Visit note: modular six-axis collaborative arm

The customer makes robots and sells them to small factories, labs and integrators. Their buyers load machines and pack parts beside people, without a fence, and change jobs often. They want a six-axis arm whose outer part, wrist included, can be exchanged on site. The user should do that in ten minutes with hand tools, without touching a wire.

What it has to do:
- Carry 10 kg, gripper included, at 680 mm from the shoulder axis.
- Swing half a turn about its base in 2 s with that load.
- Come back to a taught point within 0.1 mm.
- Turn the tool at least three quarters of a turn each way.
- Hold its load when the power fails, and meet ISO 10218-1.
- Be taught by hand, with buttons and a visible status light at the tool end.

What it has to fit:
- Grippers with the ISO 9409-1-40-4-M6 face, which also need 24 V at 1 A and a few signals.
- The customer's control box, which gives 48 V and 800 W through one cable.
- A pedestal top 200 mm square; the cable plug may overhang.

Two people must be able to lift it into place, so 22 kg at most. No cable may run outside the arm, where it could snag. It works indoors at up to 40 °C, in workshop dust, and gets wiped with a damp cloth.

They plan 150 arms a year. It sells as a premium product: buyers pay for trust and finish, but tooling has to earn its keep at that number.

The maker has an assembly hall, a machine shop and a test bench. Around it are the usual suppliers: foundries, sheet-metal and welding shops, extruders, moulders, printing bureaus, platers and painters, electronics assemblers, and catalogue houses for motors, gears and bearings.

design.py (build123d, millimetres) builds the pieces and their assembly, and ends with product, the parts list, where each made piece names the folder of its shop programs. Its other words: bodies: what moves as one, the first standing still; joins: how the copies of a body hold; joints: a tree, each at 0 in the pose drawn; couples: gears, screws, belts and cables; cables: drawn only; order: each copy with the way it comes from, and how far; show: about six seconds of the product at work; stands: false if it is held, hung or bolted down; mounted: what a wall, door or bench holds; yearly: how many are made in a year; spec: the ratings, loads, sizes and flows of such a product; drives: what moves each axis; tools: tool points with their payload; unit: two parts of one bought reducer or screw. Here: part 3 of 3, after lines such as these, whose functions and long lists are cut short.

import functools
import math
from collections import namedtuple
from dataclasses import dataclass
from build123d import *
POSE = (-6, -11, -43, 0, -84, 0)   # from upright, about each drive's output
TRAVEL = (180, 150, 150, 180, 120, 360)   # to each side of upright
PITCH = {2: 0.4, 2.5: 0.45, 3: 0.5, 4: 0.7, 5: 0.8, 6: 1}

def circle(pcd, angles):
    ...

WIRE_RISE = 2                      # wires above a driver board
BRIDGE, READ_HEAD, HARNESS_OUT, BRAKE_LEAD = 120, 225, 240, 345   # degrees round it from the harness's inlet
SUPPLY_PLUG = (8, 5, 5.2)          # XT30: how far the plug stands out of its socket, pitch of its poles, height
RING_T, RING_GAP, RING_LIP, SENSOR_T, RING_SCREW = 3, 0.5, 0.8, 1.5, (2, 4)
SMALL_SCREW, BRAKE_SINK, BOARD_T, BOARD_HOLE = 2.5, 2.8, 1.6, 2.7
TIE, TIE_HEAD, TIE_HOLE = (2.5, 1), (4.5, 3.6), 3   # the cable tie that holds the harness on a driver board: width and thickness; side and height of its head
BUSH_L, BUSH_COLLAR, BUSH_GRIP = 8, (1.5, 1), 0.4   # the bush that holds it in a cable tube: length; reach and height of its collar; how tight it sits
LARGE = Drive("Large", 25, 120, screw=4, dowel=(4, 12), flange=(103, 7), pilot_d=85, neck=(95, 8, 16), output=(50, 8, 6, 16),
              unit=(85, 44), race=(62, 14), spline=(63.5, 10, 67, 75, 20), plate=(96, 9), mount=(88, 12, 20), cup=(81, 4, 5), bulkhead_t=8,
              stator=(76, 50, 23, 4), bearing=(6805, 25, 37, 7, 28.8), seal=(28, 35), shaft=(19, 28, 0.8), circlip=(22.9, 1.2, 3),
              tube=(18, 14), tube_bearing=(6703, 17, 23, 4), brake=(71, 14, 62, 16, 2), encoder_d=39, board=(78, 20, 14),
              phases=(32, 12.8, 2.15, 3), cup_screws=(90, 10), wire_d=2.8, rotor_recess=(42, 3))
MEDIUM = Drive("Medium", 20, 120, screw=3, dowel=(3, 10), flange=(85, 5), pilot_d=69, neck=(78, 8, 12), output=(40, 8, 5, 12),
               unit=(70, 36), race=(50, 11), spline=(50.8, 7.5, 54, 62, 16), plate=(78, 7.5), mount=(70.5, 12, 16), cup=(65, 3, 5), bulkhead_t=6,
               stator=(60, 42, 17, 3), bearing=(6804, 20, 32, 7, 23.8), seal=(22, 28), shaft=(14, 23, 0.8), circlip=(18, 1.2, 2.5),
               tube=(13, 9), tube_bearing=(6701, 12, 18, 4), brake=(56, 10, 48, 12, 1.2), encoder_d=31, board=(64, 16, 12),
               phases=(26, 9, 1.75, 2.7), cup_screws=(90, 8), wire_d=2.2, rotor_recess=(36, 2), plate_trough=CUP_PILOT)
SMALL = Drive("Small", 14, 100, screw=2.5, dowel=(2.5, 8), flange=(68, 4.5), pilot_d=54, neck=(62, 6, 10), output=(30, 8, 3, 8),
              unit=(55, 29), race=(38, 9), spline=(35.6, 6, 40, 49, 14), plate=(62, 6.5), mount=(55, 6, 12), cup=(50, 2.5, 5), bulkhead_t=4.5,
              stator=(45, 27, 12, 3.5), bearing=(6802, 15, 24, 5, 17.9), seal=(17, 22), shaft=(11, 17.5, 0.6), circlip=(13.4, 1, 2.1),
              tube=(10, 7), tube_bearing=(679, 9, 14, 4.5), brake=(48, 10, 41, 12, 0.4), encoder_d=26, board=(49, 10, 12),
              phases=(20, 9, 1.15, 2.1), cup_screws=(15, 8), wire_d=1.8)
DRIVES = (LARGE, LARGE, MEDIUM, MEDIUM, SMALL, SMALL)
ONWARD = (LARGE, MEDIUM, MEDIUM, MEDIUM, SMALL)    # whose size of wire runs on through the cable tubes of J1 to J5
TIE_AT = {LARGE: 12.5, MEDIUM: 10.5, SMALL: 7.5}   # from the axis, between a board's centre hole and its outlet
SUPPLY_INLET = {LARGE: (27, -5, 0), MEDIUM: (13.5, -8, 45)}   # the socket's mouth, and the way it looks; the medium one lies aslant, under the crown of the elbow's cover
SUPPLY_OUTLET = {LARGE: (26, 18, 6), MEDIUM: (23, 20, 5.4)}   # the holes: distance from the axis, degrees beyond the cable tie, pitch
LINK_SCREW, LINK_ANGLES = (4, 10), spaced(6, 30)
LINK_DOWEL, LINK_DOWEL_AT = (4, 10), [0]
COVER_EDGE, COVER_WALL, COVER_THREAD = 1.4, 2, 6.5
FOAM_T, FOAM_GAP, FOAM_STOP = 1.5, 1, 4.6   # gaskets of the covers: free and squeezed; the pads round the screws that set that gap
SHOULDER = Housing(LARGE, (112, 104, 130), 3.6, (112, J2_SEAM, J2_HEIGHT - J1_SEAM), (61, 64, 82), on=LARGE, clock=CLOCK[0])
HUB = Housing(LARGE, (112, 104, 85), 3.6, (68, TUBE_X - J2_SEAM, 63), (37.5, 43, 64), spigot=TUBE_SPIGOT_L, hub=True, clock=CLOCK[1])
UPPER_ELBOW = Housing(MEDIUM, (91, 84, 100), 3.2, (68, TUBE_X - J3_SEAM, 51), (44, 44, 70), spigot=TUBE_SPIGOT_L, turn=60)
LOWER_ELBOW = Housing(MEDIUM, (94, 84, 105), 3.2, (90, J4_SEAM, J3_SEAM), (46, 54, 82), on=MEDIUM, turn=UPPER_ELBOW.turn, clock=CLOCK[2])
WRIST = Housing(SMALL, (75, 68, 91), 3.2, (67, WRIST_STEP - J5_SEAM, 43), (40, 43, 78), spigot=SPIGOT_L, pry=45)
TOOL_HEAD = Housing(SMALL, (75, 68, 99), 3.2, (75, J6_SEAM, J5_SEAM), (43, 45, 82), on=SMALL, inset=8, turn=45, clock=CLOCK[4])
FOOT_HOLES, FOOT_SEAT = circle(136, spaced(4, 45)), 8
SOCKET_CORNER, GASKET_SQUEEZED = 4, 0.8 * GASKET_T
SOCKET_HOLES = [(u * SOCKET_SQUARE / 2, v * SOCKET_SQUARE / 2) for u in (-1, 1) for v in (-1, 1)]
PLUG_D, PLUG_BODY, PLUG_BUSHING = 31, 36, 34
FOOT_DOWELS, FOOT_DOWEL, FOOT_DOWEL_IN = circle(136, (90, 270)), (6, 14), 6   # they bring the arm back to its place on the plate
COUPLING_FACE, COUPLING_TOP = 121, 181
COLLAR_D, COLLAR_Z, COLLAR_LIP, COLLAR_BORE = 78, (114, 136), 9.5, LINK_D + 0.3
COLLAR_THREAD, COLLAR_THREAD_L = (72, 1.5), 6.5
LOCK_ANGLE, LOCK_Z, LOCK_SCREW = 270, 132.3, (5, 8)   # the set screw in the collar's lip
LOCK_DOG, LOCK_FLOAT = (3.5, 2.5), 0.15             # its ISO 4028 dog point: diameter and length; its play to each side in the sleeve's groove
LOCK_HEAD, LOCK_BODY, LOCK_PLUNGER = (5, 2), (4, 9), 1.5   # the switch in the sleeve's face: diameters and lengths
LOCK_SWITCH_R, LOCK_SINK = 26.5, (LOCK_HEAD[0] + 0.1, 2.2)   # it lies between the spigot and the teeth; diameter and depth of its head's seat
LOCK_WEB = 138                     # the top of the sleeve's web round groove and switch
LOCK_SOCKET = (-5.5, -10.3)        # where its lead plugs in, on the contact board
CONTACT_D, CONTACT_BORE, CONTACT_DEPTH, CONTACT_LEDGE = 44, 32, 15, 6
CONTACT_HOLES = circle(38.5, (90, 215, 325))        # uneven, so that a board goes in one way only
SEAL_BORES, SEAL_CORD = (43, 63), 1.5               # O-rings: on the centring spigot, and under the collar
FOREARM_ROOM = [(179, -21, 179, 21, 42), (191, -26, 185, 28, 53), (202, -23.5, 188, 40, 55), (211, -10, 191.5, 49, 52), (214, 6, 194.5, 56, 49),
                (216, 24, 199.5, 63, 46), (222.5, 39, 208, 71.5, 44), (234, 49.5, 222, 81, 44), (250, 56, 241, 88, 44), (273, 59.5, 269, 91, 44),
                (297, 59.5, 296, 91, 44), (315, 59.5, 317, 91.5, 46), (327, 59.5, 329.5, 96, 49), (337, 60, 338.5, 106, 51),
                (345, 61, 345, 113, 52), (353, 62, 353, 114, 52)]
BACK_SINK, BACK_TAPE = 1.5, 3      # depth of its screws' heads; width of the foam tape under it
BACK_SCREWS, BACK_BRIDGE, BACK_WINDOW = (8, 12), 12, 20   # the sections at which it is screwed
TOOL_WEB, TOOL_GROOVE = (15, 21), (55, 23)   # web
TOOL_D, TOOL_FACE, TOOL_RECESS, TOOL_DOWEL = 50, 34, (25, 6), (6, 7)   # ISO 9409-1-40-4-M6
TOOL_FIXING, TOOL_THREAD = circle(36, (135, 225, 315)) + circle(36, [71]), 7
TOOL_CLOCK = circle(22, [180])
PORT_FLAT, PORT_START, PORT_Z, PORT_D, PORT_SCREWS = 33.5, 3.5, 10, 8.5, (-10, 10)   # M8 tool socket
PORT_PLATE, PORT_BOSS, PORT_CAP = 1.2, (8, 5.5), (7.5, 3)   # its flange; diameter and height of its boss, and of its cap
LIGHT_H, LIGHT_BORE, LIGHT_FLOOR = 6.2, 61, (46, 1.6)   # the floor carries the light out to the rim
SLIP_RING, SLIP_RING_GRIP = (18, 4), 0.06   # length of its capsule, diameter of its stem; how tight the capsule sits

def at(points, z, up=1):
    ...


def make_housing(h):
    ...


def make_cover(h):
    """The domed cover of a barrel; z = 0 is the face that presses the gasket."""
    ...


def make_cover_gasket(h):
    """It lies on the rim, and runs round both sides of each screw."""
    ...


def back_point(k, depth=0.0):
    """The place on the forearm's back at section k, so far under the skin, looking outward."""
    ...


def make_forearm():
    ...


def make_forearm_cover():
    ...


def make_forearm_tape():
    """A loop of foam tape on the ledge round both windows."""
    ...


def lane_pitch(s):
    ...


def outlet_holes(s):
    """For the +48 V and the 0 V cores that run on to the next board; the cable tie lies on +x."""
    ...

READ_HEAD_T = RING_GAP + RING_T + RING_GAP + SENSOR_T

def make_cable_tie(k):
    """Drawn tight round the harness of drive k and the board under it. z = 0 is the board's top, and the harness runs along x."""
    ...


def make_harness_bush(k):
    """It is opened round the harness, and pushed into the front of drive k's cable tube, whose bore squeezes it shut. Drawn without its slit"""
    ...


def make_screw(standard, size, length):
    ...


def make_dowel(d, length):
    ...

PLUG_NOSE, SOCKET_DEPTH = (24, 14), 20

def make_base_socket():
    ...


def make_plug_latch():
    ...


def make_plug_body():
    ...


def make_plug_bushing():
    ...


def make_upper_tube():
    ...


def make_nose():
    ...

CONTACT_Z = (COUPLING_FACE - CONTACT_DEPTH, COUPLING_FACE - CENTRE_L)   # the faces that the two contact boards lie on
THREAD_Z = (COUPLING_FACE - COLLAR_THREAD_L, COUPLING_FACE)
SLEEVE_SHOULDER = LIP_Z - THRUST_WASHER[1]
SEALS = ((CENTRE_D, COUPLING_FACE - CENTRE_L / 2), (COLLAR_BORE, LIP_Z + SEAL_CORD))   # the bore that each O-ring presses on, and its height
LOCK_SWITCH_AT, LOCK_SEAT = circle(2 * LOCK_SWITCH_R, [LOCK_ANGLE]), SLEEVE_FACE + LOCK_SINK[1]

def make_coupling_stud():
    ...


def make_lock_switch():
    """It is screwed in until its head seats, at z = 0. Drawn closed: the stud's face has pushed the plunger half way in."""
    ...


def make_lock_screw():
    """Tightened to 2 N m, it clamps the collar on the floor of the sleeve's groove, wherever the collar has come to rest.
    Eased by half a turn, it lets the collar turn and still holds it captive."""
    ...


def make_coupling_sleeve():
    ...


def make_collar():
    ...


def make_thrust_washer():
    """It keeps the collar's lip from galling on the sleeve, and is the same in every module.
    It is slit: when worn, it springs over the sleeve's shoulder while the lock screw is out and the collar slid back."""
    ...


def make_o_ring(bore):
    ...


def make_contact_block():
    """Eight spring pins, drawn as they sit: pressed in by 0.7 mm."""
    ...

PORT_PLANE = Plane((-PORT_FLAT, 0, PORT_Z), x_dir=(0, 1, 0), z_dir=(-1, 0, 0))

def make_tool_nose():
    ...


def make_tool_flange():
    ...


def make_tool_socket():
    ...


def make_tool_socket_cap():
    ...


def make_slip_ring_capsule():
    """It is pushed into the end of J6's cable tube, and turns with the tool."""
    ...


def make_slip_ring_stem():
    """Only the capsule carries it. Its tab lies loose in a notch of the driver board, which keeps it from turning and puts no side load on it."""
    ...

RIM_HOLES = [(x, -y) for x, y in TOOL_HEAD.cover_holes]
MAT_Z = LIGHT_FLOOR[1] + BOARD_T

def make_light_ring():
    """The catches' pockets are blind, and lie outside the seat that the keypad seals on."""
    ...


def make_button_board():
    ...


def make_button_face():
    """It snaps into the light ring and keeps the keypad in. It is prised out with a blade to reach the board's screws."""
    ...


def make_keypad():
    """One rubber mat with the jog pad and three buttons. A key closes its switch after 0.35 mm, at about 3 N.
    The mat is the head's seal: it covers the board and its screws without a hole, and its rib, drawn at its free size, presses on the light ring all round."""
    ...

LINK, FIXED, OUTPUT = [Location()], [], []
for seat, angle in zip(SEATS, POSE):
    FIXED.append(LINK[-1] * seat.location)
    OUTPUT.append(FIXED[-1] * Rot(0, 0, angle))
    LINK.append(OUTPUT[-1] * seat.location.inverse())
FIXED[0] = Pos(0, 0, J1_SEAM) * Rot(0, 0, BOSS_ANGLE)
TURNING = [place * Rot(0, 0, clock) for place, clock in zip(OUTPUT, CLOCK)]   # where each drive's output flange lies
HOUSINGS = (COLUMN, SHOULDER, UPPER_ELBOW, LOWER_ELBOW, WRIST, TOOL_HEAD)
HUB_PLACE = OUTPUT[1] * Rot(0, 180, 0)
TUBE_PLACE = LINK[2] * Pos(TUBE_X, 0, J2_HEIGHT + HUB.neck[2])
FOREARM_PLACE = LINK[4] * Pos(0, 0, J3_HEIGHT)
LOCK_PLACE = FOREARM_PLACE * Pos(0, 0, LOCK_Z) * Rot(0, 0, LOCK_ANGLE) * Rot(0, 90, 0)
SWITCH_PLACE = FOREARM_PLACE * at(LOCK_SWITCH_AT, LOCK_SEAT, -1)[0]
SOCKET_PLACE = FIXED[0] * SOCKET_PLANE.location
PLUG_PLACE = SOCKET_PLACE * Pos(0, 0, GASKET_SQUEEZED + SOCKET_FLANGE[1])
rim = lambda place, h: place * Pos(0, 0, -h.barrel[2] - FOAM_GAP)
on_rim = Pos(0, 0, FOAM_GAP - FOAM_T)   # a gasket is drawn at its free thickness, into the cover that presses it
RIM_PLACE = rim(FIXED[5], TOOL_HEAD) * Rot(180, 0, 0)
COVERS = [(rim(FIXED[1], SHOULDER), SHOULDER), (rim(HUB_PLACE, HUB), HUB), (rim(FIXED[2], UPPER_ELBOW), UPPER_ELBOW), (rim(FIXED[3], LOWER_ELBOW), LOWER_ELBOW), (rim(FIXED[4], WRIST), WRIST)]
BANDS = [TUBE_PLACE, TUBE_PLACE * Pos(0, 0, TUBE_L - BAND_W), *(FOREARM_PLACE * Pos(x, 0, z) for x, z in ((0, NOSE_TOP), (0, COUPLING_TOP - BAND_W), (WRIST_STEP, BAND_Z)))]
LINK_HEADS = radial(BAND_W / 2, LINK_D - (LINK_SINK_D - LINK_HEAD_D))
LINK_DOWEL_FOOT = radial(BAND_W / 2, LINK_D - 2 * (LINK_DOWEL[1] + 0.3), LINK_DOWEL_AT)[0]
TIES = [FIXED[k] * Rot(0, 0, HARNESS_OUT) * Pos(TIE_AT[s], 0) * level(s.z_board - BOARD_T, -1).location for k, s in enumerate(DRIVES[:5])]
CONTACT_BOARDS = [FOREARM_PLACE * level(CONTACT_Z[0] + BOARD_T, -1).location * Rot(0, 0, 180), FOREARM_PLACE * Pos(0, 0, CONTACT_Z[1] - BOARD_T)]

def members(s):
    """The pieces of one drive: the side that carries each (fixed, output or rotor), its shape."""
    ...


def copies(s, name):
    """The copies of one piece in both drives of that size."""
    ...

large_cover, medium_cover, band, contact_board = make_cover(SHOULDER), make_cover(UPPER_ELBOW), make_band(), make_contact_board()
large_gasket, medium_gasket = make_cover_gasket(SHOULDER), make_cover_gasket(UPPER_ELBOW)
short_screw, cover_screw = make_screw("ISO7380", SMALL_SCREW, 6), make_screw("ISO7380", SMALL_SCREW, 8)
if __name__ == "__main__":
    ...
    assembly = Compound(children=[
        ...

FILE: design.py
        SOCKET_PLACE * Pos(0, 0, GASKET_SQUEEZED) * make_base_socket(),  # Base socket-1
        *[PLUG_PLACE * Pos(x, y) * make_screw("ISO7380", 3, 10) for x, y in SOCKET_HOLES],  # Socket screw
        PLUG_PLACE * make_plug_body(),  # Plug body-1
        PLUG_PLACE * make_plug_latch(),  # Plug latch-1
        PLUG_PLACE * make_plug_bushing(),  # Plug bushing-1
        FIXED[1] * make_housing(SHOULDER),  # Shoulder housing-1
        HUB_PLACE * make_housing(HUB),  # Shoulder hub-1
        TUBE_PLACE * make_upper_tube(),  # Upper tube-1
        FIXED[2] * make_housing(UPPER_ELBOW),  # Upper elbow housing-1
        FIXED[3] * make_housing(LOWER_ELBOW),  # Lower elbow housing-1
        OUTPUT[3] * make_nose(),  # Elbow nose-1
        FOREARM_PLACE * make_coupling_stud(),  # Coupling stud-1
        FOREARM_PLACE * make_coupling_sleeve(),  # Coupling sleeve-1
        SWITCH_PLACE * make_lock_switch(),  # Lock switch-1
        FOREARM_PLACE * Pos(0, 0, SLEEVE_SHOULDER) * make_thrust_washer(),  # Thrust washer-1
        FOREARM_PLACE * make_collar(),  # Coupling collar-1
        LOCK_PLACE * Pos(0, 0, COLLAR_D / 2) * make_lock_screw(),  # Lock screw-1
        FOREARM_PLACE * Pos(0, 0, SEALS[0][1]) * make_o_ring(SEAL_BORES[0]),  # Coupling seal-1
        FOREARM_PLACE * Pos(0, 0, SEALS[1][1]) * make_o_ring(SEAL_BORES[1]),  # Collar seal-1
        *[place * contact_board for place in CONTACT_BOARDS],  # Contact board
        FOREARM_PLACE * Pos(0, 0, CONTACT_Z[0] + BOARD_T) * make_contact_block(),  # Contact block-1
        *[place * p * short_screw for place in CONTACT_BOARDS for p in at(CONTACT_HOLES, 0, -1)],  # Contact screw
        FOREARM_PLACE * make_forearm(),  # Forearm-1
        FOREARM_PLACE * make_forearm_tape(),  # Forearm tape-1
        FOREARM_PLACE * make_forearm_cover(),  # Forearm cover-1
        *[FOREARM_PLACE * back_point(k, BACK_SINK).location * cover_screw for k in BACK_SCREWS],  # Forearm cover screw
        FIXED[4] * make_housing(WRIST),  # Wrist housing-1
        FIXED[5] * make_housing(TOOL_HEAD),  # Head housing-1
        OUTPUT[5] * make_tool_nose(),  # Tool nose-1
        OUTPUT[5] * make_tool_flange(),  # Tool flange-1
        *[OUTPUT[5] * p * make_screw("ISO4762", 4, 12) for p in at(TOOL_FIXING, TOOL_WEB[0], -1)],  # Tool flange screw
        *[OUTPUT[5] * p * make_dowel(3, 8) for p in at(TOOL_CLOCK, TOOL_WEB[1] - 4.5)],  # Tool flange dowel
        OUTPUT[5] * PORT_PLANE.location * make_tool_socket(),  # Tool socket-1
        OUTPUT[5] * PORT_PLANE.location * make_tool_socket_cap(),  # Tool socket cap-1
        *[OUTPUT[5] * PORT_PLANE.location * Pos(y, 0, PORT_PLATE) * make_screw("ISO4762", SMALL_SCREW, 6) for y in PORT_SCREWS],  # Tool socket screw
        TURNING[5] * make_slip_ring_capsule(),  # Slip ring capsule-1
        FIXED[5] * make_slip_ring_stem(),  # Slip ring stem-1
        rim(FIXED[5], TOOL_HEAD) * on_rim * make_cover_gasket(TOOL_HEAD),  # Head gasket-1
        RIM_PLACE * make_light_ring(),  # Light ring-1
        RIM_PLACE * Pos(0, 0, LIGHT_FLOOR[1]) * make_button_board(),  # Button board-1
        *[RIM_PLACE * p * make_screw("ISO7380", SMALL_SCREW, 10) for p in at(RIM_HOLES, MAT_Z)],  # Button board screw
        RIM_PLACE * make_keypad(),  # Keypad-1
        RIM_PLACE * make_button_face(),  # Button face-1
        *[place * large_cover for place, h in COVERS[:2]],  # Shoulder cover
        *[place * medium_cover for place, h in COVERS[2:4]],  # Elbow cover
        COVERS[4][0] * make_cover(WRIST),  # Wrist cover-1
        *[place * on_rim * large_gasket for place, h in COVERS[:2]],  # Shoulder gasket
        *[place * on_rim * medium_gasket for place, h in COVERS[2:4]],  # Elbow gasket
        COVERS[4][0] * on_rim * make_cover_gasket(WRIST),  # Wrist gasket-1
        *[place * p * cover_screw for place, h in COVERS for p in at(h.cover_holes, -COVER_EDGE, -1)],  # Cover screw
        *[place * band for place in BANDS],  # Band
        *[place * p * make_screw("ISO10642", *LINK_SCREW) for place in BANDS for p in LINK_HEADS],  # Link screw
        *[place * LINK_DOWEL_FOOT * make_dowel(*LINK_DOWEL) for place in BANDS],  # Link dowel
        TIES[0] * make_cable_tie(0),  # Base cable tie-1
        TIES[1] * make_cable_tie(1),  # Shoulder cable tie-1
        *[place * make_cable_tie(2) for place in TIES[2:4]],  # Elbow cable tie
        TIES[4] * make_cable_tie(4),  # Wrist cable tie-1
        OUTPUT[0] * make_harness_bush(0),  # Base harness bush-1
        OUTPUT[1] * make_harness_bush(1),  # Shoulder harness bush-1
        *[place * make_harness_bush(2) for place in OUTPUT[2:4]],  # Elbow harness bush
        OUTPUT[4] * make_harness_bush(4),  # Wrist harness bush-1
        *copies(LARGE, "output flange"),  # Large output flange
        *copies(LARGE, "cable tube"),  # Large cable tube
        *copies(LARGE, "seam seal"),  # Large seam seal
        *copies(LARGE, "gear inner race"),  # Large gear inner race
        *copies(LARGE, "gear outer race"),  # Large gear outer race
        *copies(LARGE, "gear oil seal"),  # Large gear oil seal
        *copies(LARGE, "circular spline"),  # Large circular spline
        *copies(LARGE, "flexspline"),  # Large flexspline
        *copies(LARGE, "wave generator"),  # Large wave generator
        *copies(LARGE, "output screw"),  # Large output screw
        *copies(LARGE, "neck dowel"),  # Large neck dowel
        *copies(LARGE, "neck screw"),  # Large neck screw
        *copies(LARGE, "gear plate"),  # Large gear plate
        *copies(LARGE, "input seal"),  # Large input seal
        *copies(LARGE, "circlip"),  # Large circlip
        *copies(LARGE, "spline screw"),  # Large spline screw
        *copies(LARGE, "motor shaft"),  # Large motor shaft
        *copies(LARGE, "rotor"),  # Large rotor
        *copies(LARGE, "bearing inner ring"),  # Large bearing inner ring
        *copies(LARGE, "bearing outer ring"),  # Large bearing outer ring
        *copies(LARGE, "brake hub"),  # Large brake hub
        *copies(LARGE, "tube bearing inner ring"),  # Large tube bearing inner ring
        *copies(LARGE, "tube bearing outer ring"),  # Large tube bearing outer ring
        *copies(LARGE, "wave spring"),  # Large wave spring
        *copies(LARGE, "stator"),  # Large stator
        *copies(LARGE, "motor cup"),  # Large motor cup
        *copies(LARGE, "mount dowel"),  # Large mount dowel
        *copies(LARGE, "cup screw"),  # Large cup screw
        *copies(LARGE, "brake"),  # Large brake
        *copies(LARGE, "brake disc"),  # Large brake disc
        *copies(LARGE, "brake screw"),  # Large brake screw
        *copies(LARGE, "motor encoder ring"),  # Large motor encoder ring
        *copies(LARGE, "motor ring screw"),  # Large motor ring screw
        *copies(LARGE, "read head"),  # Large read head
        *copies(LARGE, "read head screw"),  # Large read head screw
        *copies(LARGE, "output encoder ring"),  # Large output encoder ring
        *copies(LARGE, "output ring screw"),  # Large output ring screw
        *copies(LARGE, "pillar"),  # Large pillar
        *copies(LARGE, "mount screw"),  # Large mount screw
        *copies(LARGE, "driver board"),  # Large driver board
        *copies(LARGE, "board screw"),  # Large board screw
        *copies(MEDIUM, "output flange"),  # Medium output flange
        *copies(MEDIUM, "cable tube"),  # Medium cable tube
        *copies(MEDIUM, "seam seal"),  # Medium seam seal
        *copies(MEDIUM, "gear inner race"),  # Medium gear inner race
        *copies(MEDIUM, "gear outer race"),  # Medium gear outer race
        *copies(MEDIUM, "gear oil seal"),  # Medium gear oil seal
        *copies(MEDIUM, "circular spline"),  # Medium circular spline
        *copies(MEDIUM, "flexspline"),  # Medium flexspline
        *copies(MEDIUM, "wave generator"),  # Medium wave generator
        *copies(MEDIUM, "output screw"),  # Medium output screw
        *copies(MEDIUM, "neck dowel"),  # Medium neck dowel
        *copies(MEDIUM, "neck screw"),  # Medium neck screw
        *copies(MEDIUM, "gear plate"),  # Medium gear plate
        *copies(MEDIUM, "input seal"),  # Medium input seal
        *copies(MEDIUM, "circlip"),  # Medium circlip
        *copies(MEDIUM, "spline screw"),  # Medium spline screw
        *copies(MEDIUM, "motor shaft"),  # Medium motor shaft
        *copies(MEDIUM, "rotor"),  # Medium rotor
        *copies(MEDIUM, "bearing inner ring"),  # Medium bearing inner ring
        *copies(MEDIUM, "bearing outer ring"),  # Medium bearing outer ring
        *copies(MEDIUM, "brake hub"),  # Medium brake hub
        *copies(MEDIUM, "tube bearing inner ring"),  # Medium tube bearing inner ring
        *copies(MEDIUM, "tube bearing outer ring"),  # Medium tube bearing outer ring
        *copies(MEDIUM, "wave spring"),  # Medium wave spring
        *copies(MEDIUM, "stator"),  # Medium stator
        *copies(MEDIUM, "motor cup"),  # Medium motor cup
        *copies(MEDIUM, "mount dowel"),  # Medium mount dowel
        *copies(MEDIUM, "cup screw"),  # Medium cup screw
        *copies(MEDIUM, "brake"),  # Medium brake
        *copies(MEDIUM, "brake disc"),  # Medium brake disc
        *copies(MEDIUM, "brake screw"),  # Medium brake screw
        *copies(MEDIUM, "motor encoder ring"),  # Medium motor encoder ring
        *copies(MEDIUM, "motor ring screw"),  # Medium motor ring screw
        *copies(MEDIUM, "read head"),  # Medium read head
        *copies(MEDIUM, "read head screw"),  # Medium read head screw
        *copies(MEDIUM, "output encoder ring"),  # Medium output encoder ring
        *copies(MEDIUM, "output ring screw"),  # Medium output ring screw
        *copies(MEDIUM, "pillar"),  # Medium pillar
        *copies(MEDIUM, "mount screw"),  # Medium mount screw
        *copies(MEDIUM, "driver board"),  # Medium driver board
        *copies(MEDIUM, "board screw"),  # Medium board screw
        *copies(SMALL, "output flange"),  # Small output flange
        *copies(SMALL, "cable tube"),  # Small cable tube
        *copies(SMALL, "seam seal"),  # Small seam seal
        *copies(SMALL, "gear inner race"),  # Small gear inner race
        *copies(SMALL, "gear outer race"),  # Small gear outer race
        *copies(SMALL, "gear oil seal"),  # Small gear oil seal
        *copies(SMALL, "circular spline"),  # Small circular spline
        *copies(SMALL, "flexspline"),  # Small flexspline
        *copies(SMALL, "wave generator"),  # Small wave generator
        *copies(SMALL, "output screw"),  # Small output screw
        *copies(SMALL, "neck dowel"),  # Small neck dowel
        *copies(SMALL, "neck screw"),  # Small neck screw
        *copies(SMALL, "gear plate"),  # Small gear plate
        *copies(SMALL, "input seal"),  # Small input seal
        *copies(SMALL, "circlip"),  # Small circlip
        *copies(SMALL, "spline screw"),  # Small spline screw
        *copies(SMALL, "motor shaft"),  # Small motor shaft
        *copies(SMALL, "rotor"),  # Small rotor
        *copies(SMALL, "bearing inner ring"),  # Small bearing inner ring
        *copies(SMALL, "bearing outer ring"),  # Small bearing outer ring
        *copies(SMALL, "brake hub"),  # Small brake hub
        *copies(SMALL, "tube bearing inner ring"),  # Small tube bearing inner ring
        *copies(SMALL, "tube bearing outer ring"),  # Small tube bearing outer ring
        *copies(SMALL, "wave spring"),  # Small wave spring
        *copies(SMALL, "stator"),  # Small stator
        *copies(SMALL, "motor cup"),  # Small motor cup
        *copies(SMALL, "mount dowel"),  # Small mount dowel
        *copies(SMALL, "cup screw"),  # Small cup screw
        *copies(SMALL, "brake"),  # Small brake
        *copies(SMALL, "brake disc"),  # Small brake disc
        *copies(SMALL, "brake screw"),  # Small brake screw
        *copies(SMALL, "motor encoder ring"),  # Small motor encoder ring
        *copies(SMALL, "motor ring screw"),  # Small motor ring screw
        *copies(SMALL, "read head"),  # Small read head
        *copies(SMALL, "read head screw"),  # Small read head screw
        *copies(SMALL, "output encoder ring"),  # Small output encoder ring
        *copies(SMALL, "output ring screw"),  # Small output ring screw
        *copies(SMALL, "pillar"),  # Small pillar
        *copies(SMALL, "mount screw"),  # Small mount screw
        *copies(SMALL, "driver board"),  # Small driver board
        *copies(SMALL, "board screw"),  # Small board screw
    ])


# ---- The product
BODIES = ("base", "shoulder", "upper arm", "elbow", "forearm", "head", "tool")
AXES = ("J1", "J2", "J3", "J4", "J5", "J6")
point = lambda place, *p: [round(v, 4) for v in (place * Pos(*p)).position]
way = lambda place, *v: [round(a - b, 6) for a, b in zip((place * Pos(*v)).position, place.position)]
numbered = lambda name, first, count: [f"{name}-{first + i}" for i in range(count)]


def of(k, *names):
    """The copies of those pieces in drive k."""
    s = DRIVES[k]
    return [copy for name in names for count in [len(members(s)[name].places)] for copy in numbered(f"{s.name} {name}", 1 + k % 2 * count, count)]


def side(k, which):
    return of(k, *(name for name, member in members(DRIVES[k]).items() if member.side == which))


cover_screws = lambda k: numbered("Cover screw", 1 + 3 * k, 3)
link_screws = lambda k: numbered("Link screw", 1 + 6 * k, 6)
COVER_NAMES = (("Shoulder", 1), ("Shoulder", 2), ("Elbow", 1), ("Elbow", 2), ("Wrist", 1))
cover_set = lambda k: ["{} gasket-{}".format(*COVER_NAMES[k]), "{} cover-{}".format(*COVER_NAMES[k]), *cover_screws(k)]
link_set = lambda k: [f"Link dowel-{k + 1}", f"Band-{k + 1}", *link_screws(k)]
GRIP_NAMES = (("Base", 1), ("Shoulder", 1), ("Elbow", 1), ("Elbow", 2), ("Wrist", 1))
GRIPS = [(k, f"{name} cable tie-{n}", f"{name} harness bush-{n}") for k, (name, n) in enumerate(GRIP_NAMES)]
white = lambda folder, material: {"folder": folder, "material": material, "finish": "white paint"}
black = lambda folder, material: {"folder": folder, "material": material, "finish": "#151517 anodised"}
collar_thread = lambda male, z0, z1: [{"male": male, "d": COLLAR_THREAD[0], "pitch": COLLAR_THREAD[1], "from": [0, 0, z0], "to": [0, 0, z1]}]
SLIP_RING_NAME = "capsule slip ring 7 mm, 8 ways, 1 A a way"
PLUG = "8-pole latching cable plug, 30 A a pole"
TOOL_SOCKET = "M8 flange socket with dust cap, 8 poles, 24 V 1.5 A"

PIECES = {
    "Base plate": black("base_plate", "aluminium 6061-T6"),
    "Column": white("column", "aluminium A356"),
    "Shoulder housing": white("shoulder_housing", "aluminium A356"),
    "Shoulder hub": white("shoulder_hub", "aluminium A356"),
    "Upper elbow housing": white("upper_elbow_housing", "aluminium A356"),
    "Lower elbow housing": white("lower_elbow_housing", "aluminium A356"),
    "Wrist housing": white("wrist_housing", "aluminium A356"),
    "Head housing": white("head_housing", "aluminium A356"),
    "Forearm": white("forearm", "aluminium A356"),
    "Elbow nose": white("elbow_nose", "aluminium 6061-T6"),
    "Tool nose": white("tool_nose", "aluminium 6061-T6"),
    "Upper tube": black("upper_tube", "aluminium 6061-T6"),
    "Coupling stud": {**black("coupling_stud", "aluminium 6061-T6"), "threads": collar_thread(True, *THREAD_Z)},
    "Coupling sleeve": black("coupling_sleeve", "aluminium 6061-T6"),
    "Coupling collar": {**black("coupling_collar", "aluminium 6061-T6"), "threads": collar_thread(False, COLLAR_Z[0], COUPLING_FACE + 2)},
    "Thrust washer": {"folder": "thrust_washer", "material": "stainless spring steel 301", "finish": "stainless steel"},
    "Tool flange": {"folder": "tool_flange", "material": "aluminium 7075-T6", "finish": "aluminium"},
    "Shoulder cover": white("shoulder_cover", "PA12"),
    "Elbow cover": white("elbow_cover", "PA12"),
    "Wrist cover": white("wrist_cover", "PA12"),
    "Forearm cover": white("forearm_cover", "PA12"),
    "Button face": white("button_face", "PA12"),
    "Light ring": {"folder": "light_ring", "material": "resin", "finish": "#5fe87a plastic"},
    "Keypad": {"folder": "keypad", "material": "silicone", "finish": "black rubber"},
    "Band": {"folder": "band", "material": "rubber EPDM", "finish": "#23252b rubber"},
    "Socket gasket": {"folder": "socket_gasket", "material": "rubber EPDM", "finish": "black rubber"},
    **{f"{name} gasket": {"folder": f"{name.lower()}_gasket", "material": "foam", "finish": "#dcdcda rubber"} for name in ("Shoulder", "Elbow", "Wrist", "Head")},
    "Forearm tape": {"bought": f"self-adhesive closed-cell foam tape {BACK_TAPE} x {FOAM_T}", "material": "foam", "finish": "#dcdcda rubber"},
    "Contact board": {"folder": "contact_board", "material": "FR4", "finish": "green plastic"},
    "Button board": {"folder": "button_board", "material": "FR4", "finish": "green plastic"},
    "Contact block": {"bought": "spring-pin contact block, 8 poles, 1 mm stroke, 9 A a pole", "grams": 3, "finish": "gold"},
    "Lock switch": {"bought": "sealed plunger switch M4 with a slotted stop head, normally open, 1 mm stroke, closing after 0.25 mm, 60 V 50 mA", "grams": 1.5, "finish": "stainless steel",
                    "threads": [{"male": True, "d": LOCK_BODY[0], "pitch": PITCH[LOCK_BODY[0]], "from": [0, 0, 0], "to": [0, 0, -LOCK_BODY[1]]}]},
    "Lock screw": {"bought": "dog-point set screw ISO 4028 M{} x {}, with a locking patch".format(*LOCK_SCREW), "material": "stainless steel 304", "finish": "stainless steel",
                   "threads": [{"male": True, "d": LOCK_SCREW[0], "pitch": PITCH[LOCK_SCREW[0]], "from": [0, 0, 0], "to": [0, 0, LOCK_DOG[1] - LOCK_SCREW[1]]}]},
    "Slip ring capsule": {"bought": SLIP_RING_NAME, "grams": 3, "finish": "black plastic"},
    "Slip ring stem": {"bought": SLIP_RING_NAME, "grams": 0.15, "finish": "black plastic"},
    **{f"{name} cable tie": {"bought": f"cable tie {TIE[0]} x 100", "material": "PA6", "finish": "black plastic"} for name, _ in GRIP_NAMES},

    **{f"{name} harness bush": {"bought": f"split cable bush for a {s.tube[1]} mm bore and a {2 * wire.wire_d:g} mm cable", "material": "rubber NBR", "finish": "black rubber"}
       for (name, _), s, wire in zip(GRIP_NAMES, DRIVES, ONWARD)},
    **{name: {"bought": f"ORING {bore}x{SEAL_CORD}"} for name, bore in zip(("Coupling seal", "Collar seal"), SEAL_BORES)},
    "Base socket": {"bought": "8-pole latching chassis socket, 30 A a pole", "grams": 35, "finish": "black plastic"},
    "Plug body": {"bought": PLUG, "grams": 37, "finish": "#6b6e72 plastic"},
    "Plug bushing": {"bought": PLUG, "grams": 15, "finish": "#0b46d2 plastic"},
    "Plug latch": {"bought": PLUG, "grams": 3, "finish": "nickel"},
    "Tool socket": {"bought": TOOL_SOCKET, "grams": 6, "finish": "brass"},
    "Tool socket cap": {"bought": TOOL_SOCKET, "grams": 0.3, "finish": "black plastic"},
    "Foot screw": {"bought": "ISO4762 M6x16", "finish": "stainless steel"},
    "Foot dowel": {"bought": "ISO2338 {}x{}".format(*FOOT_DOWEL)},
    "Link dowel": {"bought": "ISO2338 {}x{}".format(*LINK_DOWEL)},
    "Socket screw": {"bought": "ISO7380 M3x10"},
    "Link screw": {"bought": f"ISO10642 M{LINK_SCREW[0]}x{LINK_SCREW[1]}"},
    "Tool flange screw": {"bought": "ISO4762 M4x12"},
    "Tool flange dowel": {"bought": "ISO2338 3x8"},
    "Button board screw": {"bought": "ISO7380 M2.5x10"},
    **{name: {"bought": "ISO7380 M2.5x8", "finish": "stainless steel"} for name in ("Cover screw", "Forearm cover screw")},
    "Contact screw": {"bought": "ISO7380 M2.5x6", "finish": "stainless steel"},
    "Tool socket screw": {"bought": "ISO4762 M2.5x6", "finish": "blackened steel"},
    **{f"{s.name} {name}": member.about for s in (LARGE, MEDIUM, SMALL) for name, member in members(s).items()},
}

CARRIED = [
    ["Base plate-1", "Column-1", "Socket gasket-1", "Base socket-1", "Plug body-1", "Plug latch-1", "Plug bushing-1",
     *numbered("Foot screw", 1, 4), *numbered("Foot dowel", 1, 2), *numbered("Socket screw", 1, 4)],
    ["Shoulder housing-1", *cover_set(0)],
    ["Shoulder hub-1", "Upper tube-1", "Upper elbow housing-1", *cover_set(1), *cover_set(2), *link_set(0), *link_set(1)],
    ["Lower elbow housing-1", *cover_set(3)],
    ["Elbow nose-1", "Coupling stud-1", "Coupling sleeve-1", "Lock switch-1", "Thrust washer-1", "Coupling collar-1", "Lock screw-1", "Coupling seal-1", "Collar seal-1",
     "Contact board-1", "Contact board-2", "Contact block-1", *numbered("Contact screw", 1, 6),
     "Forearm-1", "Forearm tape-1", "Forearm cover-1", *numbered("Forearm cover screw", 1, 2), "Wrist housing-1", *cover_set(4), *link_set(2), *link_set(3), *link_set(4)],
    ["Head housing-1", "Head gasket-1", "Light ring-1", "Button face-1", "Keypad-1", "Button board-1", *numbered("Button board screw", 1, 3), "Slip ring stem-1"],
    ["Tool nose-1", "Tool flange-1", *numbered("Tool flange screw", 1, 4), "Tool flange dowel-1", "Tool socket-1", "Tool socket cap-1", *numbered("Tool socket screw", 1, 2), "Slip ring capsule-1"],
]
for k, tie, bush in GRIPS:
    CARRIED[k].append(tie)
    CARRIED[k + 1].append(bush)
# Socket and spigot of each link end. They are bonded, so that no load passes by friction; the dowel sets the angle, and the screws hold while the bond cures
LINK_ENDS = (("Upper tube-1", "Shoulder hub-1"), ("Upper tube-1", "Upper elbow housing-1"), ("Coupling stud-1", "Elbow nose-1"), ("Coupling sleeve-1", "Forearm-1"), ("Forearm-1", "Wrist housing-1"))


def drive_joins(k):
    """Glue is a retaining compound; on the wave generator it only seals and takes up the play.
    The cap screws are class 12.9, with a medium threadlocker: M2.5 at 1.1 N m, M3 at 2, M4 at 4.5, M5 at 9, M6 at 15. The gear's faces get a flange sealant."""
    one = lambda name: of(k, name)[0]
    glued = (("cable tube", "output flange"), ("stator", "motor cup"), ("rotor", "motor shaft"), ("wave generator", "motor shaft"), ("bearing outer ring", "gear plate"))
    pressed = (("neck dowel", "output flange"), ("mount dowel", "gear plate"), ("input seal", "gear plate"), ("brake hub", "motor shaft"), ("tube bearing outer ring", "brake hub"))
    return [*([one(a), one(b), "glue"] for a, b in glued), *([one(a), one(b), "press"] for a, b in pressed), *([ring, one("motor shaft"), "press"] for ring in of(k, "bearing inner ring"))]


def put(copies, place, direction, travel):
    return {"put": [copies] if isinstance(copies, str) else copies, "from": way(place, *direction), "travel": travel}


def drive_steps(k, housing):
    """A drive is built, wired and run in on the bench. As one unit it is screwed to the link that it turns; its housing goes over it, and is screwed on from the rear."""
    front = lambda travel, *copies: put(list(copies), FIXED[k], (0, 0, 1), travel)
    back = lambda travel, *copies: put(list(copies), FIXED[k], (0, 0, -1), travel)
    fore = lambda travel, *names: front(travel, *of(k, *names))
    rear = lambda travel, *names: back(travel, *of(k, *names))
    opened = lambda name: {"put": of(k, name), "in_place": "opened"}
    inner, outer, name = of(k, "bearing inner ring"), of(k, "bearing outer ring"), AXES[k]
    rotor = [{"put": of(k, "motor shaft")}, fore(60, "rotor"), back(35, inner[1], outer[1]), rear(20, "brake hub"), rear(15, "tube bearing inner ring", "tube bearing outer ring")]
    # The wave generator goes on the shaft in plain sight, and into the flexspline with the whole input
    gear_input = [{"put": of(k, "gear plate")}, back(15, inner[0], outer[0]), fore(15, "input seal"), back(40, f"@{name} rotor"), fore(25, "wave generator"), opened("circlip"), rear(20, "mount dowel")]
    motor = [{"put": of(k, "motor cup")}, fore(45, "wave spring"), fore(40, "stator")]
    unit = [{"put": of(k, "gear outer race", "gear inner race", "gear oil seal", "circular spline", "flexspline")},
            fore(20, "output flange"), fore(25, "output screw"), rear(135, "cable tube"), fore(20, "neck dowel"), opened("seam seal"),
            back(100, f"@{name} input"), rear(90, "spline screw"), back(80, f"@{name} motor"), rear(80, "cup screw"), rear(35, "brake", "brake disc"), rear(35, "brake screw"),
            rear(15, "motor encoder ring"), put(of(k, "motor ring screw"), FIXED[k], (1, 0, 0), 40), rear(15, "read head"), rear(20, "read head screw"),
            rear(10, "output encoder ring"), put(of(k, "output ring screw"), TURNING[k], (1, 0, 0), 40), rear(20, "pillar"), rear(10, "driver board"), rear(15, "board screw"),
            *(step for j, tie, bush in GRIPS if j == k for step in (front(15, bush), {"put": [tie], "in_place": "tied"}))]
    groups = [{"group": f"{name} {what}", "steps": steps} for what, steps in (("rotor", rotor), ("input", gear_input), ("motor", motor), ("drive", unit))]
    return [*groups, back(20, f"@{name} drive"), rear(140, "neck screw"), back(140, housing), rear(90, "mount screw")]


def cover_steps(k):
    gasket, cover, *fasteners = cover_set(k)
    return [put(copies, COVERS[k][0], (0, 0, -1), 15) for copies in (gasket, cover, fasteners)]


def link_steps(k):
    dowel, band, *fasteners = link_set(k)
    return [put(dowel, BANDS[k] * LINK_DOWEL_FOOT, (0, 0, 1), 15), *(put(screw, BANDS[k] * head, (0, 0, 1), 15) for screw, head in zip(fasteners, LINK_HEADS)), {"put": [band], "in_place": "opened"}]


UP, DOWN = (0, 0, 1), (0, 0, -1)
WRIST_MODULE = [
    {"put": ["Tool flange-1"]}, put("Tool flange dowel-1", OUTPUT[5], DOWN, 15), put("Tool nose-1", OUTPUT[5], DOWN, 20), put(numbered("Tool flange screw", 1, 4), OUTPUT[5], DOWN, 30),
    put(["Tool socket-1", "Tool socket cap-1"], OUTPUT[5], (-1, 0, 0), 15), put(numbered("Tool socket screw", 1, 2), OUTPUT[5], (-1, 0, 0), 15),
    *drive_steps(5, "Head housing-1"), put(["Slip ring capsule-1", "Slip ring stem-1"], RIM_PLACE, UP, 40),
    put("Head gasket-1", RIM_PLACE, UP, 10), put("Light ring-1", RIM_PLACE, UP, 10), put("Button board-1", RIM_PLACE, UP, 10), put(numbered("Button board screw", 1, 3), RIM_PLACE, UP, 15),
    put("Keypad-1", RIM_PLACE, UP, 10), put("Button face-1", RIM_PLACE, UP, 10),
    *drive_steps(4, "Wrist housing-1"), *cover_steps(4),
    put("Forearm-1", FOREARM_PLACE, DOWN, 25), *link_steps(4),
    {"group": "sleeve", "steps": [{"put": ["Coupling sleeve-1"]}, put("Lock switch-1", SWITCH_PLACE, UP, 20), put("Thrust washer-1", FOREARM_PLACE, UP, 60),
                                  {"put": ["Coupling seal-1", "Collar seal-1"], "in_place": "opened"}, put("Coupling collar-1", FOREARM_PLACE, UP, 70), put("Lock screw-1", LOCK_PLACE, UP, 15),
                                  put("Contact board-2", FOREARM_PLACE, DOWN, 15), put(numbered("Contact screw", 4, 3), FOREARM_PLACE, DOWN, 15)]},
    put("@sleeve", FOREARM_PLACE, DOWN, 25), *link_steps(3),
    *(put(name, FOREARM_PLACE, (0.7071, 0, -0.7071), 15) for name in ("Forearm tape-1", "Forearm cover-1")),
    *(put(f"Forearm cover screw-{i + 1}", FOREARM_PLACE * back_point(k).location, UP, 15) for i, k in enumerate(BACK_SCREWS)),
]
ARM_MODULE = [
    {"put": ["Elbow nose-1"]}, put("Coupling stud-1", FOREARM_PLACE, UP, 25), *link_steps(2),
    {"group": "contacts", "steps": [{"put": ["Contact board-1"]}, put("Contact block-1", FOREARM_PLACE, UP, 10)]},
    put("@contacts", FOREARM_PLACE, UP, 25), put(numbered("Contact screw", 1, 3), FOREARM_PLACE, UP, 30),
    *drive_steps(3, "Lower elbow housing-1"), *cover_steps(3),
    *drive_steps(2, "Upper elbow housing-1"), *cover_steps(2),
    put("Upper tube-1", TUBE_PLACE, DOWN, 30), *link_steps(1), put("Shoulder hub-1", TUBE_PLACE, DOWN, 30), *link_steps(0),
    *drive_steps(1, "Shoulder housing-1"), *cover_steps(0), *cover_steps(1),
    *drive_steps(0, "Column-1"),
    put("Socket gasket-1", SOCKET_PLACE, UP, 10), put("Base socket-1", SOCKET_PLACE, UP, 30), put(numbered("Socket screw", 1, 4), SOCKET_PLACE, UP, 15),
]
# The base plate stays bolted to the table: J1's board is reached by lifting the arm off its dowels, every other board under its own cover.
ORDER = [{"put": ["Base plate-1"]}, put(numbered("Foot dowel", 1, 2), Location(), UP, 15), {"group": "arm", "steps": ARM_MODULE}, put("@arm", Location(), UP, 20),
         *({"put": [f"Foot screw-{k + 1}"], "path": [[0, 0, 35], way(FIXED[0], 2 * x, 2 * y, 0)]} for k, (x, y) in enumerate(FOOT_HOLES)),
         {"group": "wrist module", "steps": WRIST_MODULE}, put("@wrist module", FOREARM_PLACE, UP, 25),
         put(["Plug body-1", "Plug latch-1", "Plug bushing-1"], SOCKET_PLACE, UP, 25)]

# Supply: 48 V from the control box, through the base plug, whose earth pole is bonded to the column. The controller keeps the draw of all drives under 12 A, and 17 A for 2 s.
#   The box holds the mains side, an electronic breaker set to those figures, a contactor with soft start, and a braking chopper that keeps the rail under 54 V.
# Enable loop: the box feeds EN1 with 48 V, 50 mA at most. In the coupling's sleeve the lock switch bridges EN1 to EN2, which runs back to the box.
#   On each driver board either line, by transistors of its own, cuts the gate supply and the brake coil: line 1 above the coil, line 2 below it.
#   The processor reads both lines, the gate supply and the coil back, and tries each of the brake's transistors at every start.
#   The lock switch closes on the stud's face, in the last 0.25 mm before the teeth seat; the captive collar lets the sleeve come so far only when it is screwed home.
#   The contactor holds only while EN2 is live, and the switch opens before the spring pins leave their pads, so that they part and meet dead.
# Stop button: the drives slow to rest, close their brakes and hold until these bite; within 0.5 s one channel opens the loop and the other the contactor.
#   Where the loop opens without warning, a 33 V clamp across the brake coil ends its current in about 20 ms.
#   To free a person, a key switch on the box gives the rail from a battery, and the loop only 18 V: too little for any gate supply, enough for the brakes' transistors.
#   The head's keys, or the pendant's, then open one brake at a time, for as long as they are held.
# Harness: +48 V, 0 V and a bus lead (CAN pair, enable pair), from board to board through the hollow axes, in a PTFE sleeve.
#   It twists only inside each cable tube, where it lies slack: behind the tube a cable tie holds it on the driver board, and in front a rubber bush holds it in the tube.
#   Its cores are of torsion grade; after threading, they are soldered into the board that they leave, or their contacts are latched into its plug.
#   A pole has three cores of 0.5 mm2 as far as J2, two as far as the coupling, and two of 0.25 mm2 behind the contact boards' 6.3 A fuses; each pole, and the bus, is drawn as one round lead
#   At J1 to J4 the supply comes in by a keyed XT30 plug, 15 A and 30 A peak, whose cups take 1.5 mm2. It leaves by plated holes, into which the cores' bared ends are bent down.
#   The bus lead has four-way Pico-Lock plugs there. At J5 and J6 one eight-way Pico-Lock takes all, with two pins a pole; no core in a Pico-Lock is over 0.25 mm2.
# Each driver board: 48 V to its motor by three cores (J1, J2 1.5 mm2, 16 A peak; J3, J4 1 mm2, 13 A; J5, J6 0.5 mm2, 4 A). Behind a 0.5 A fuse: 48 V 0.125 A to its brake
#   by a two-core lead, 12 V for the gates, and 5 V 0.15 A with the data lines to the read head of its two encoders.
#   Brake and read head plug in, and the motor's cores are soldered in, on the bench. These leads and the button board's are drawn without their loops
# Button board: the end of the harness, behind a 2 A fuse; it reads the seven keys and lights the ring. Through the slip ring in J6 it gives the tool socket
#   a switched 24 V behind a 1.5 A resettable fuse, two inputs and two protected outputs; the arm's bus stays inside.
LANES, BUS_LANE = (-1, 0, 1), 1
WIRE_FINISH = ("red rubber", "black rubber", "grey rubber")
PLUG_LANES = (-6, -2, 4)           # where the three wires meet an eight-way socket
BUS_PLUG = 1.5                     # how far a four-way plug stands out of its socket
INLET, OUTLET = {LARGE: 33, MEDIUM: 25, SMALL: 21.5}, {LARGE: 24, MEDIUM: 21, SMALL: 13.5}   # the mouths of the Pico-Lock sockets, from the axis
INLET_ASIDE, OUTLET_ASIDE = {LARGE: 10, MEDIUM: 12, SMALL: 0}, {LARGE: -5, MEDIUM: -5, SMALL: 0}   # and how far they stand aside for the supply
HEAD_INLET, HEAD_OUTLET = (10, HARNESS_OUT - 180), (12.5, HARNESS_OUT - 90)   # those of the button board, which look toward the axis, and their angles


def node(k, place, p, direction):
    return [BODIES[k], point(place, *p), way(place, *direction)]


def board_top(s):
    return s.z_board - BOARD_T - WIRE_RISE


def leaving(k, lane):
    """From a driver board's outlet, under the cable tie, through the cable tube, to the bush at its front."""
    s, wire, place = DRIVES[k], ONWARD[k], FIXED[k] * Rot(0, 0, HARNESS_OUT)
    y, z, tie = lane * lane_pitch(wire), s.z_board - BOARD_T - wire.wire_d / 2, TIE_AT[s]
    if s not in SUPPLY_OUTLET:
        start, turn = (OUTLET[s], -(PLUG_LANES[lane + 1] + 3 * y) / 4), 0
    elif lane == BUS_LANE:
        start, turn = (OUTLET[s], OUTLET_ASIDE[s]), 0
    else:
        start = outlet_holes(s)[lane + 1]
        turn = 2 * math.atan2(start[1] + y, start[0] - tie)
    return [node(k, place, (*start, z), (-math.cos(turn), -math.sin(turn), 0)), node(k, place, (tie, -y, z), (-1, 0, 0)), node(k, place, (0, -y, z + tie), UP),
            node(k + 1, OUTPUT[k], (0, y, -BUSH_L), UP)]


def inlet_end(s, lane):
    """Where a wire leaves its plug on a driver board; +x runs along the wire."""
    if s not in SUPPLY_INLET:
        return Pos(INLET[s], PLUG_LANES[lane + 1], board_top(s))
    if lane == BUS_LANE:
        return Pos(INLET[s] + BUS_PLUG, INLET_ASIDE[s], board_top(s))
    (x, y, turn), (length, pitch, high) = SUPPLY_INLET[s], SUPPLY_PLUG
    return Pos(x, y, s.z_board - BOARD_T - high / 2) * Rot(0, 0, turn) * Pos(length, (lane + 0.5) * pitch)


def round_edge(s, lane):
    """The ends of a wire's bend round a driver board's edge: beside the motor cup, and over the board. From a plug that lies aslant it curves to that bend."""
    end, gap = inlet_end(s, lane), s.cup[0] / 2 + s.wire_d + 1
    (x, y, z), turn = end.position, math.radians(end.orientation.Z)
    over, z = (gap - 3.6 * s.wire_d, board_top(s)) if turn else (x, z)
    y += (over - x) * math.tan(turn / 2)
    beside = math.sqrt(gap ** 2 - y ** 2)
    return (beside, y, z + beside - over), (over, y, z)


def arriving(k, lane):
    """Along the motor cup, round the edge of the driver board, into its inlet."""
    (beside, over), end = round_edge(DRIVES[k], lane), inlet_end(DRIVES[k], lane)
    aslant = [node(k, FIXED[k] * end, (0, 0, 0), (-1, 0, 0))] if end.orientation.Z else []
    return [node(k, FIXED[k], beside, DOWN), node(k, FIXED[k], over, (-1, 0, 0)), *aslant]


def past_bulkhead(k, lane):
    """From a neck, round the bulkhead, into the gap between motor cup and barrel."""
    s, (_, z0, reach) = DRIVES[k], HOUSINGS[k].neck
    y, gap, bend = lane * (s.wire_d + 0.1), s.cup[0] / 2 + s.wire_d + 0.6, 3.4 * s.wire_d
    if HOUSINGS[k].on:
        first = [node(k, FIXED[k], (reach + 0.5, y, -z0), (-1, 0, 0)), node(k, FIXED[k], (reach + 0.5 - bend, y, -z0 - bend), DOWN)]
    else:
        first = [node(k, FIXED[k], (reach + 12, y, -z0), (-1, 0, 0)), node(k, FIXED[k], (gap + 10, y, -z0 - 10), (-0.707, 0, -0.707))]
    return [*first, node(k, FIXED[k], (*round_edge(s, lane)[0][:2], -z0 - 0.36 * s.cup[0] - 9), DOWN), *arriving(k, lane)]


def through_forearm(lane):
    middles = [((x0 + x1) / 2, lane * 2, (z0 + z1) / 2) for z0, x0, z1, x1, _ in FOREARM_ROOM]
    bends = [(3, (0.85, 0, 0.53)), (6, (0.7, 0, 0.7)), (9, UP), (11, UP)]
    return [node(4, FOREARM_PLACE, (0, lane * 2, COUPLING_TOP - 8), UP), *(node(4, FOREARM_PLACE, middles[i], along) for i, along in bends)]


def harness(lane):
    y, contact = lane * 2.9, PLUG_LANES[lane + 1]
    return [(LARGE, [node(0, SOCKET_PLACE, (y, 0, GASKET_SQUEEZED - SOCKET_DEPTH), DOWN), *arriving(0, lane)]),
            (LARGE, leaving(0, lane) + past_bulkhead(1, lane)),
            (MEDIUM, [*leaving(1, lane), node(2, HUB_PLACE, (0, -y, -HUB.neck[1] + 25), DOWN), node(2, HUB_PLACE, (25, -y, -HUB.neck[1]), (1, 0, 0)), *past_bulkhead(2, lane)]),
            (MEDIUM, leaving(2, lane) + past_bulkhead(3, lane)),
            (MEDIUM, [*leaving(3, lane), node(4, FOREARM_PLACE, (0, contact, CONTACT_Z[0] - 2), UP)]),
            (SMALL, [node(4, FOREARM_PLACE, (0, contact, CONTACT_Z[1] + 2), UP), *through_forearm(lane), *past_bulkhead(4, lane)]),
            (SMALL, leaving(4, lane) + past_bulkhead(5, lane))]


def leads(k):
    """Motor, brake and read head to the underside of the driver board."""
    s = DRIVES[k]
    down = lambda d, finish, *points: {"d": d, "finish": finish, "through": [node(k, FIXED[k], p, DOWN) for p in points]}
    straight = lambda d, finish, angle, z: down(d, finish, *((*circle(2 * s.lead_r, [angle])[0], end) for end in (z, s.z_board + 1)))
    pads = [point(Rot(0, 0, BRIDGE), s.phases[0], lane * s.phases[1], s.z_board) for lane in LANES]
    return [*(down(s.phases[3], "orange rubber", (*hole, s.z_floor + 1), (*hole, s.z_brake), pad) for hole, pad in zip(s.lead_holes, pads)),
            straight(1.6, "blue rubber", BRAKE_LEAD, s.z_brake), straight(2, "grey rubber", READ_HEAD, s.z_brake - READ_HEAD_T)]


def head_lead(d, finish, start, heading, socket, drop):
    """Across the room behind J6's driver board, to a socket of the button board whose mouth lies so far from that board."""
    place, z = FIXED[5] * Rot(0, 0, socket[1]), -TOOL_HEAD.barrel[2] - FOAM_GAP - LIGHT_FLOOR[1] + drop
    return {"d": d, "finish": finish, "through": [node(5, place, start, heading), node(5, place, (socket[0], start[1], z), (1, 0, 0))]}


CABLES = [
    {"d": 8, "finish": "black rubber", "through": [node(0, PLUG_PLACE, (0, 0, PLUG_BODY + PLUG_BUSHING - 5), UP), node(0, PLUG_PLACE, (4, -9, 115), (0.15, -0.45, 1)),
                                                   node(0, PLUG_PLACE, (14, -42, 146), (0.25, -1, 0.5))]},
    *({"d": s.wire_d, "finish": finish, "through": through} for lane, finish in zip(LANES, WIRE_FINISH) for s, through in harness(lane)),
    *(lead for k in range(6) for lead in leads(k)),
    *({"d": 0.8, "finish": "blue rubber", "through": [*(node(4, SWITCH_PLACE, (aside, 0, z), DOWN) for z in (-LOCK_BODY[1], LOCK_SEAT - LOCK_WEB - 1)),
                                                      node(4, FOREARM_PLACE, (aside, -(LOCK_SWITCH_R + CONTACT_BORE / 2 - 2) / 2, LOCK_WEB + 6), (0, 1, 0)),
                                                      node(4, FOREARM_PLACE, (aside, 2 - CONTACT_BORE / 2, LOCK_WEB), DOWN),
                                                      node(4, CONTACT_BOARDS[1], (LOCK_SOCKET[0] + aside, LOCK_SOCKET[1], BOARD_T + 1), DOWN)]} for aside in (-0.6, 0.6)),
    head_lead(2, "grey rubber", (-OUTLET[SMALL], -4, board_top(SMALL)), (1, 0, 0), HEAD_INLET, 1.5),
    head_lead(2.5, "black rubber", (0, 0, SMALL.z_board - BOARD_T), DOWN, HEAD_OUTLET, 2.2),
    {"d": 3, "finish": "black rubber", "through": [node(6, OUTPUT[5], (0, 0, SMALL.z_output_ring - RING_T - RING_LIP + SLIP_RING[0]), UP), node(6, OUTPUT[5], (0, 0, 0), UP),
                                                   node(6, OUTPUT[5], (-PORT_Z, 0, PORT_Z), (-1, 0, 0)), node(6, OUTPUT[5], (9 - PORT_FLAT, 0, PORT_Z), (-1, 0, 0))]},
]

RATINGS = ((90, 200, 120), (120, 200, 120), (64, 113, 180), (64, 113, 180), (14, 36, 180), (10, 28, 180))   # rated (the gear's mean load at most) and peak N m, degrees a second
# Load chart, which the controller enforces. With the arm stretched level J3 and J5 bear 10 kg whose centre lies up to 30 mm off the tool face,
# 8 kg to 95 mm, 7 kg to 120 mm and 5 kg to 200 mm

product = {
    "name": "Modular six-axis collaborative arm",
    "yearly": 150,
    "pieces": PIECES,
    "bodies": {**{body: CARRIED[k] + (side(k, "fixed") if k < 6 else []) + (side(k - 1, "output") if k else []) for k, body in enumerate(BODIES)},
               **{f"{axis} rotor": side(k, "rotor") for k, axis in enumerate(AXES)}},
    "joins": [*(join for k in range(6) for join in drive_joins(k)),
              *(join for k, (socket, spigot) in enumerate(LINK_ENDS) for join in ([socket, spigot, "glue"], [f"Link dowel-{k + 1}", spigot, "press"])),
              *([dowel, "Base plate-1", "press"] for dowel in numbered("Foot dowel", 1, 2)),
              ["Contact block-1", "Contact board-1", "solder"], ["Tool flange dowel-1", "Tool flange-1", "press"],
              ["Button face-1", "Light ring-1", "snap"], ["Forearm tape-1", "Forearm-1", "glue"],
              ["Lock switch-1", "Coupling sleeve-1", "glue"],    # a threadlocker, which also seals its thread
              *(join for k, tie, bush in GRIPS for join in ([tie, *of(k, "driver board"), "tie"], [bush, *of(k, "cable tube"), "press"])),
              ["Slip ring capsule-1", *of(5, "cable tube"), "press"],
              ["Plug body-1", "Base socket-1", "snap"],    # it is pushed in and twisted until it latches
              # The bands are stretched on, and hold by their own tension
              *([f"Band-{k + 1}", socket, "press"] for k, (socket, _) in enumerate(LINK_ENDS))],
    # The ranges are the controller's, which also keeps the arm off the table and off itself
    "joints": [*({"name": axis, "type": "hinge", "on": BODIES[k], "moves": BODIES[k + 1], "at": point(FIXED[k], 0, 0, 0), "axis": way(FIXED[k], *UP),
                  "range": [-TRAVEL[k] - POSE[k], TRAVEL[k] - POSE[k]]} for k, axis in enumerate(AXES)),
               *({"name": f"{axis} rotor", "type": "hinge", "on": BODIES[k], "moves": f"{axis} rotor", "at": point(FIXED[k], 0, 0, 0), "axis": way(FIXED[k], *UP)} for k, axis in enumerate(AXES))],
    "couples": [{"follows": f"{axis} rotor", "drive": axis, "ratio": -DRIVES[k].ratio, "between": of(k, "wave generator", "flexspline"), "unit": True} for k, axis in enumerate(AXES)],
    "drives": [{"joint": axis, "by": of(k, "stator", "rotor"), "rated": rated, "peak": peak, "speed": speed, "brake": True} for k, (axis, (rated, peak, speed)) in enumerate(zip(AXES, RATINGS))],
    "tools": [{"on": "Tool flange-1", "at": point(OUTPUT[5], 0, 0, TOOL_FACE), "payload_kg": 10}],
    "cables": CABLES,
    "order": ORDER,
    "show": [{"move": {"J1": -60, "J2": 35, "J3": -40, "J5": 15}, "seconds": 1.4}, {"move": {"J2": 52, "J3": -42, "J5": 34}, "seconds": 0.6}, {"light": True, "seconds": 0.3},
             {"move": {"J2": 25, "J3": -35, "J5": 5}, "seconds": 0.7}, {"move": {"J1": 125, "J4": 90, "J6": 180}, "seconds": 1.8},
             {"move": {"J2": 52, "J3": -42, "J4": 0, "J5": 34, "J6": 90}, "seconds": 1}, {"move": {"J1": 0, "J2": 0, "J3": 0, "J5": 0, "J6": 0}, "seconds": 1.5}],
    "stands": False,
    "mounted": ["Base plate-1"],
    "spec": {"grams": 19000, "volts": 48, "watts": 800, "mates": [["Tool flange-1", "PCD 40"]]},
}
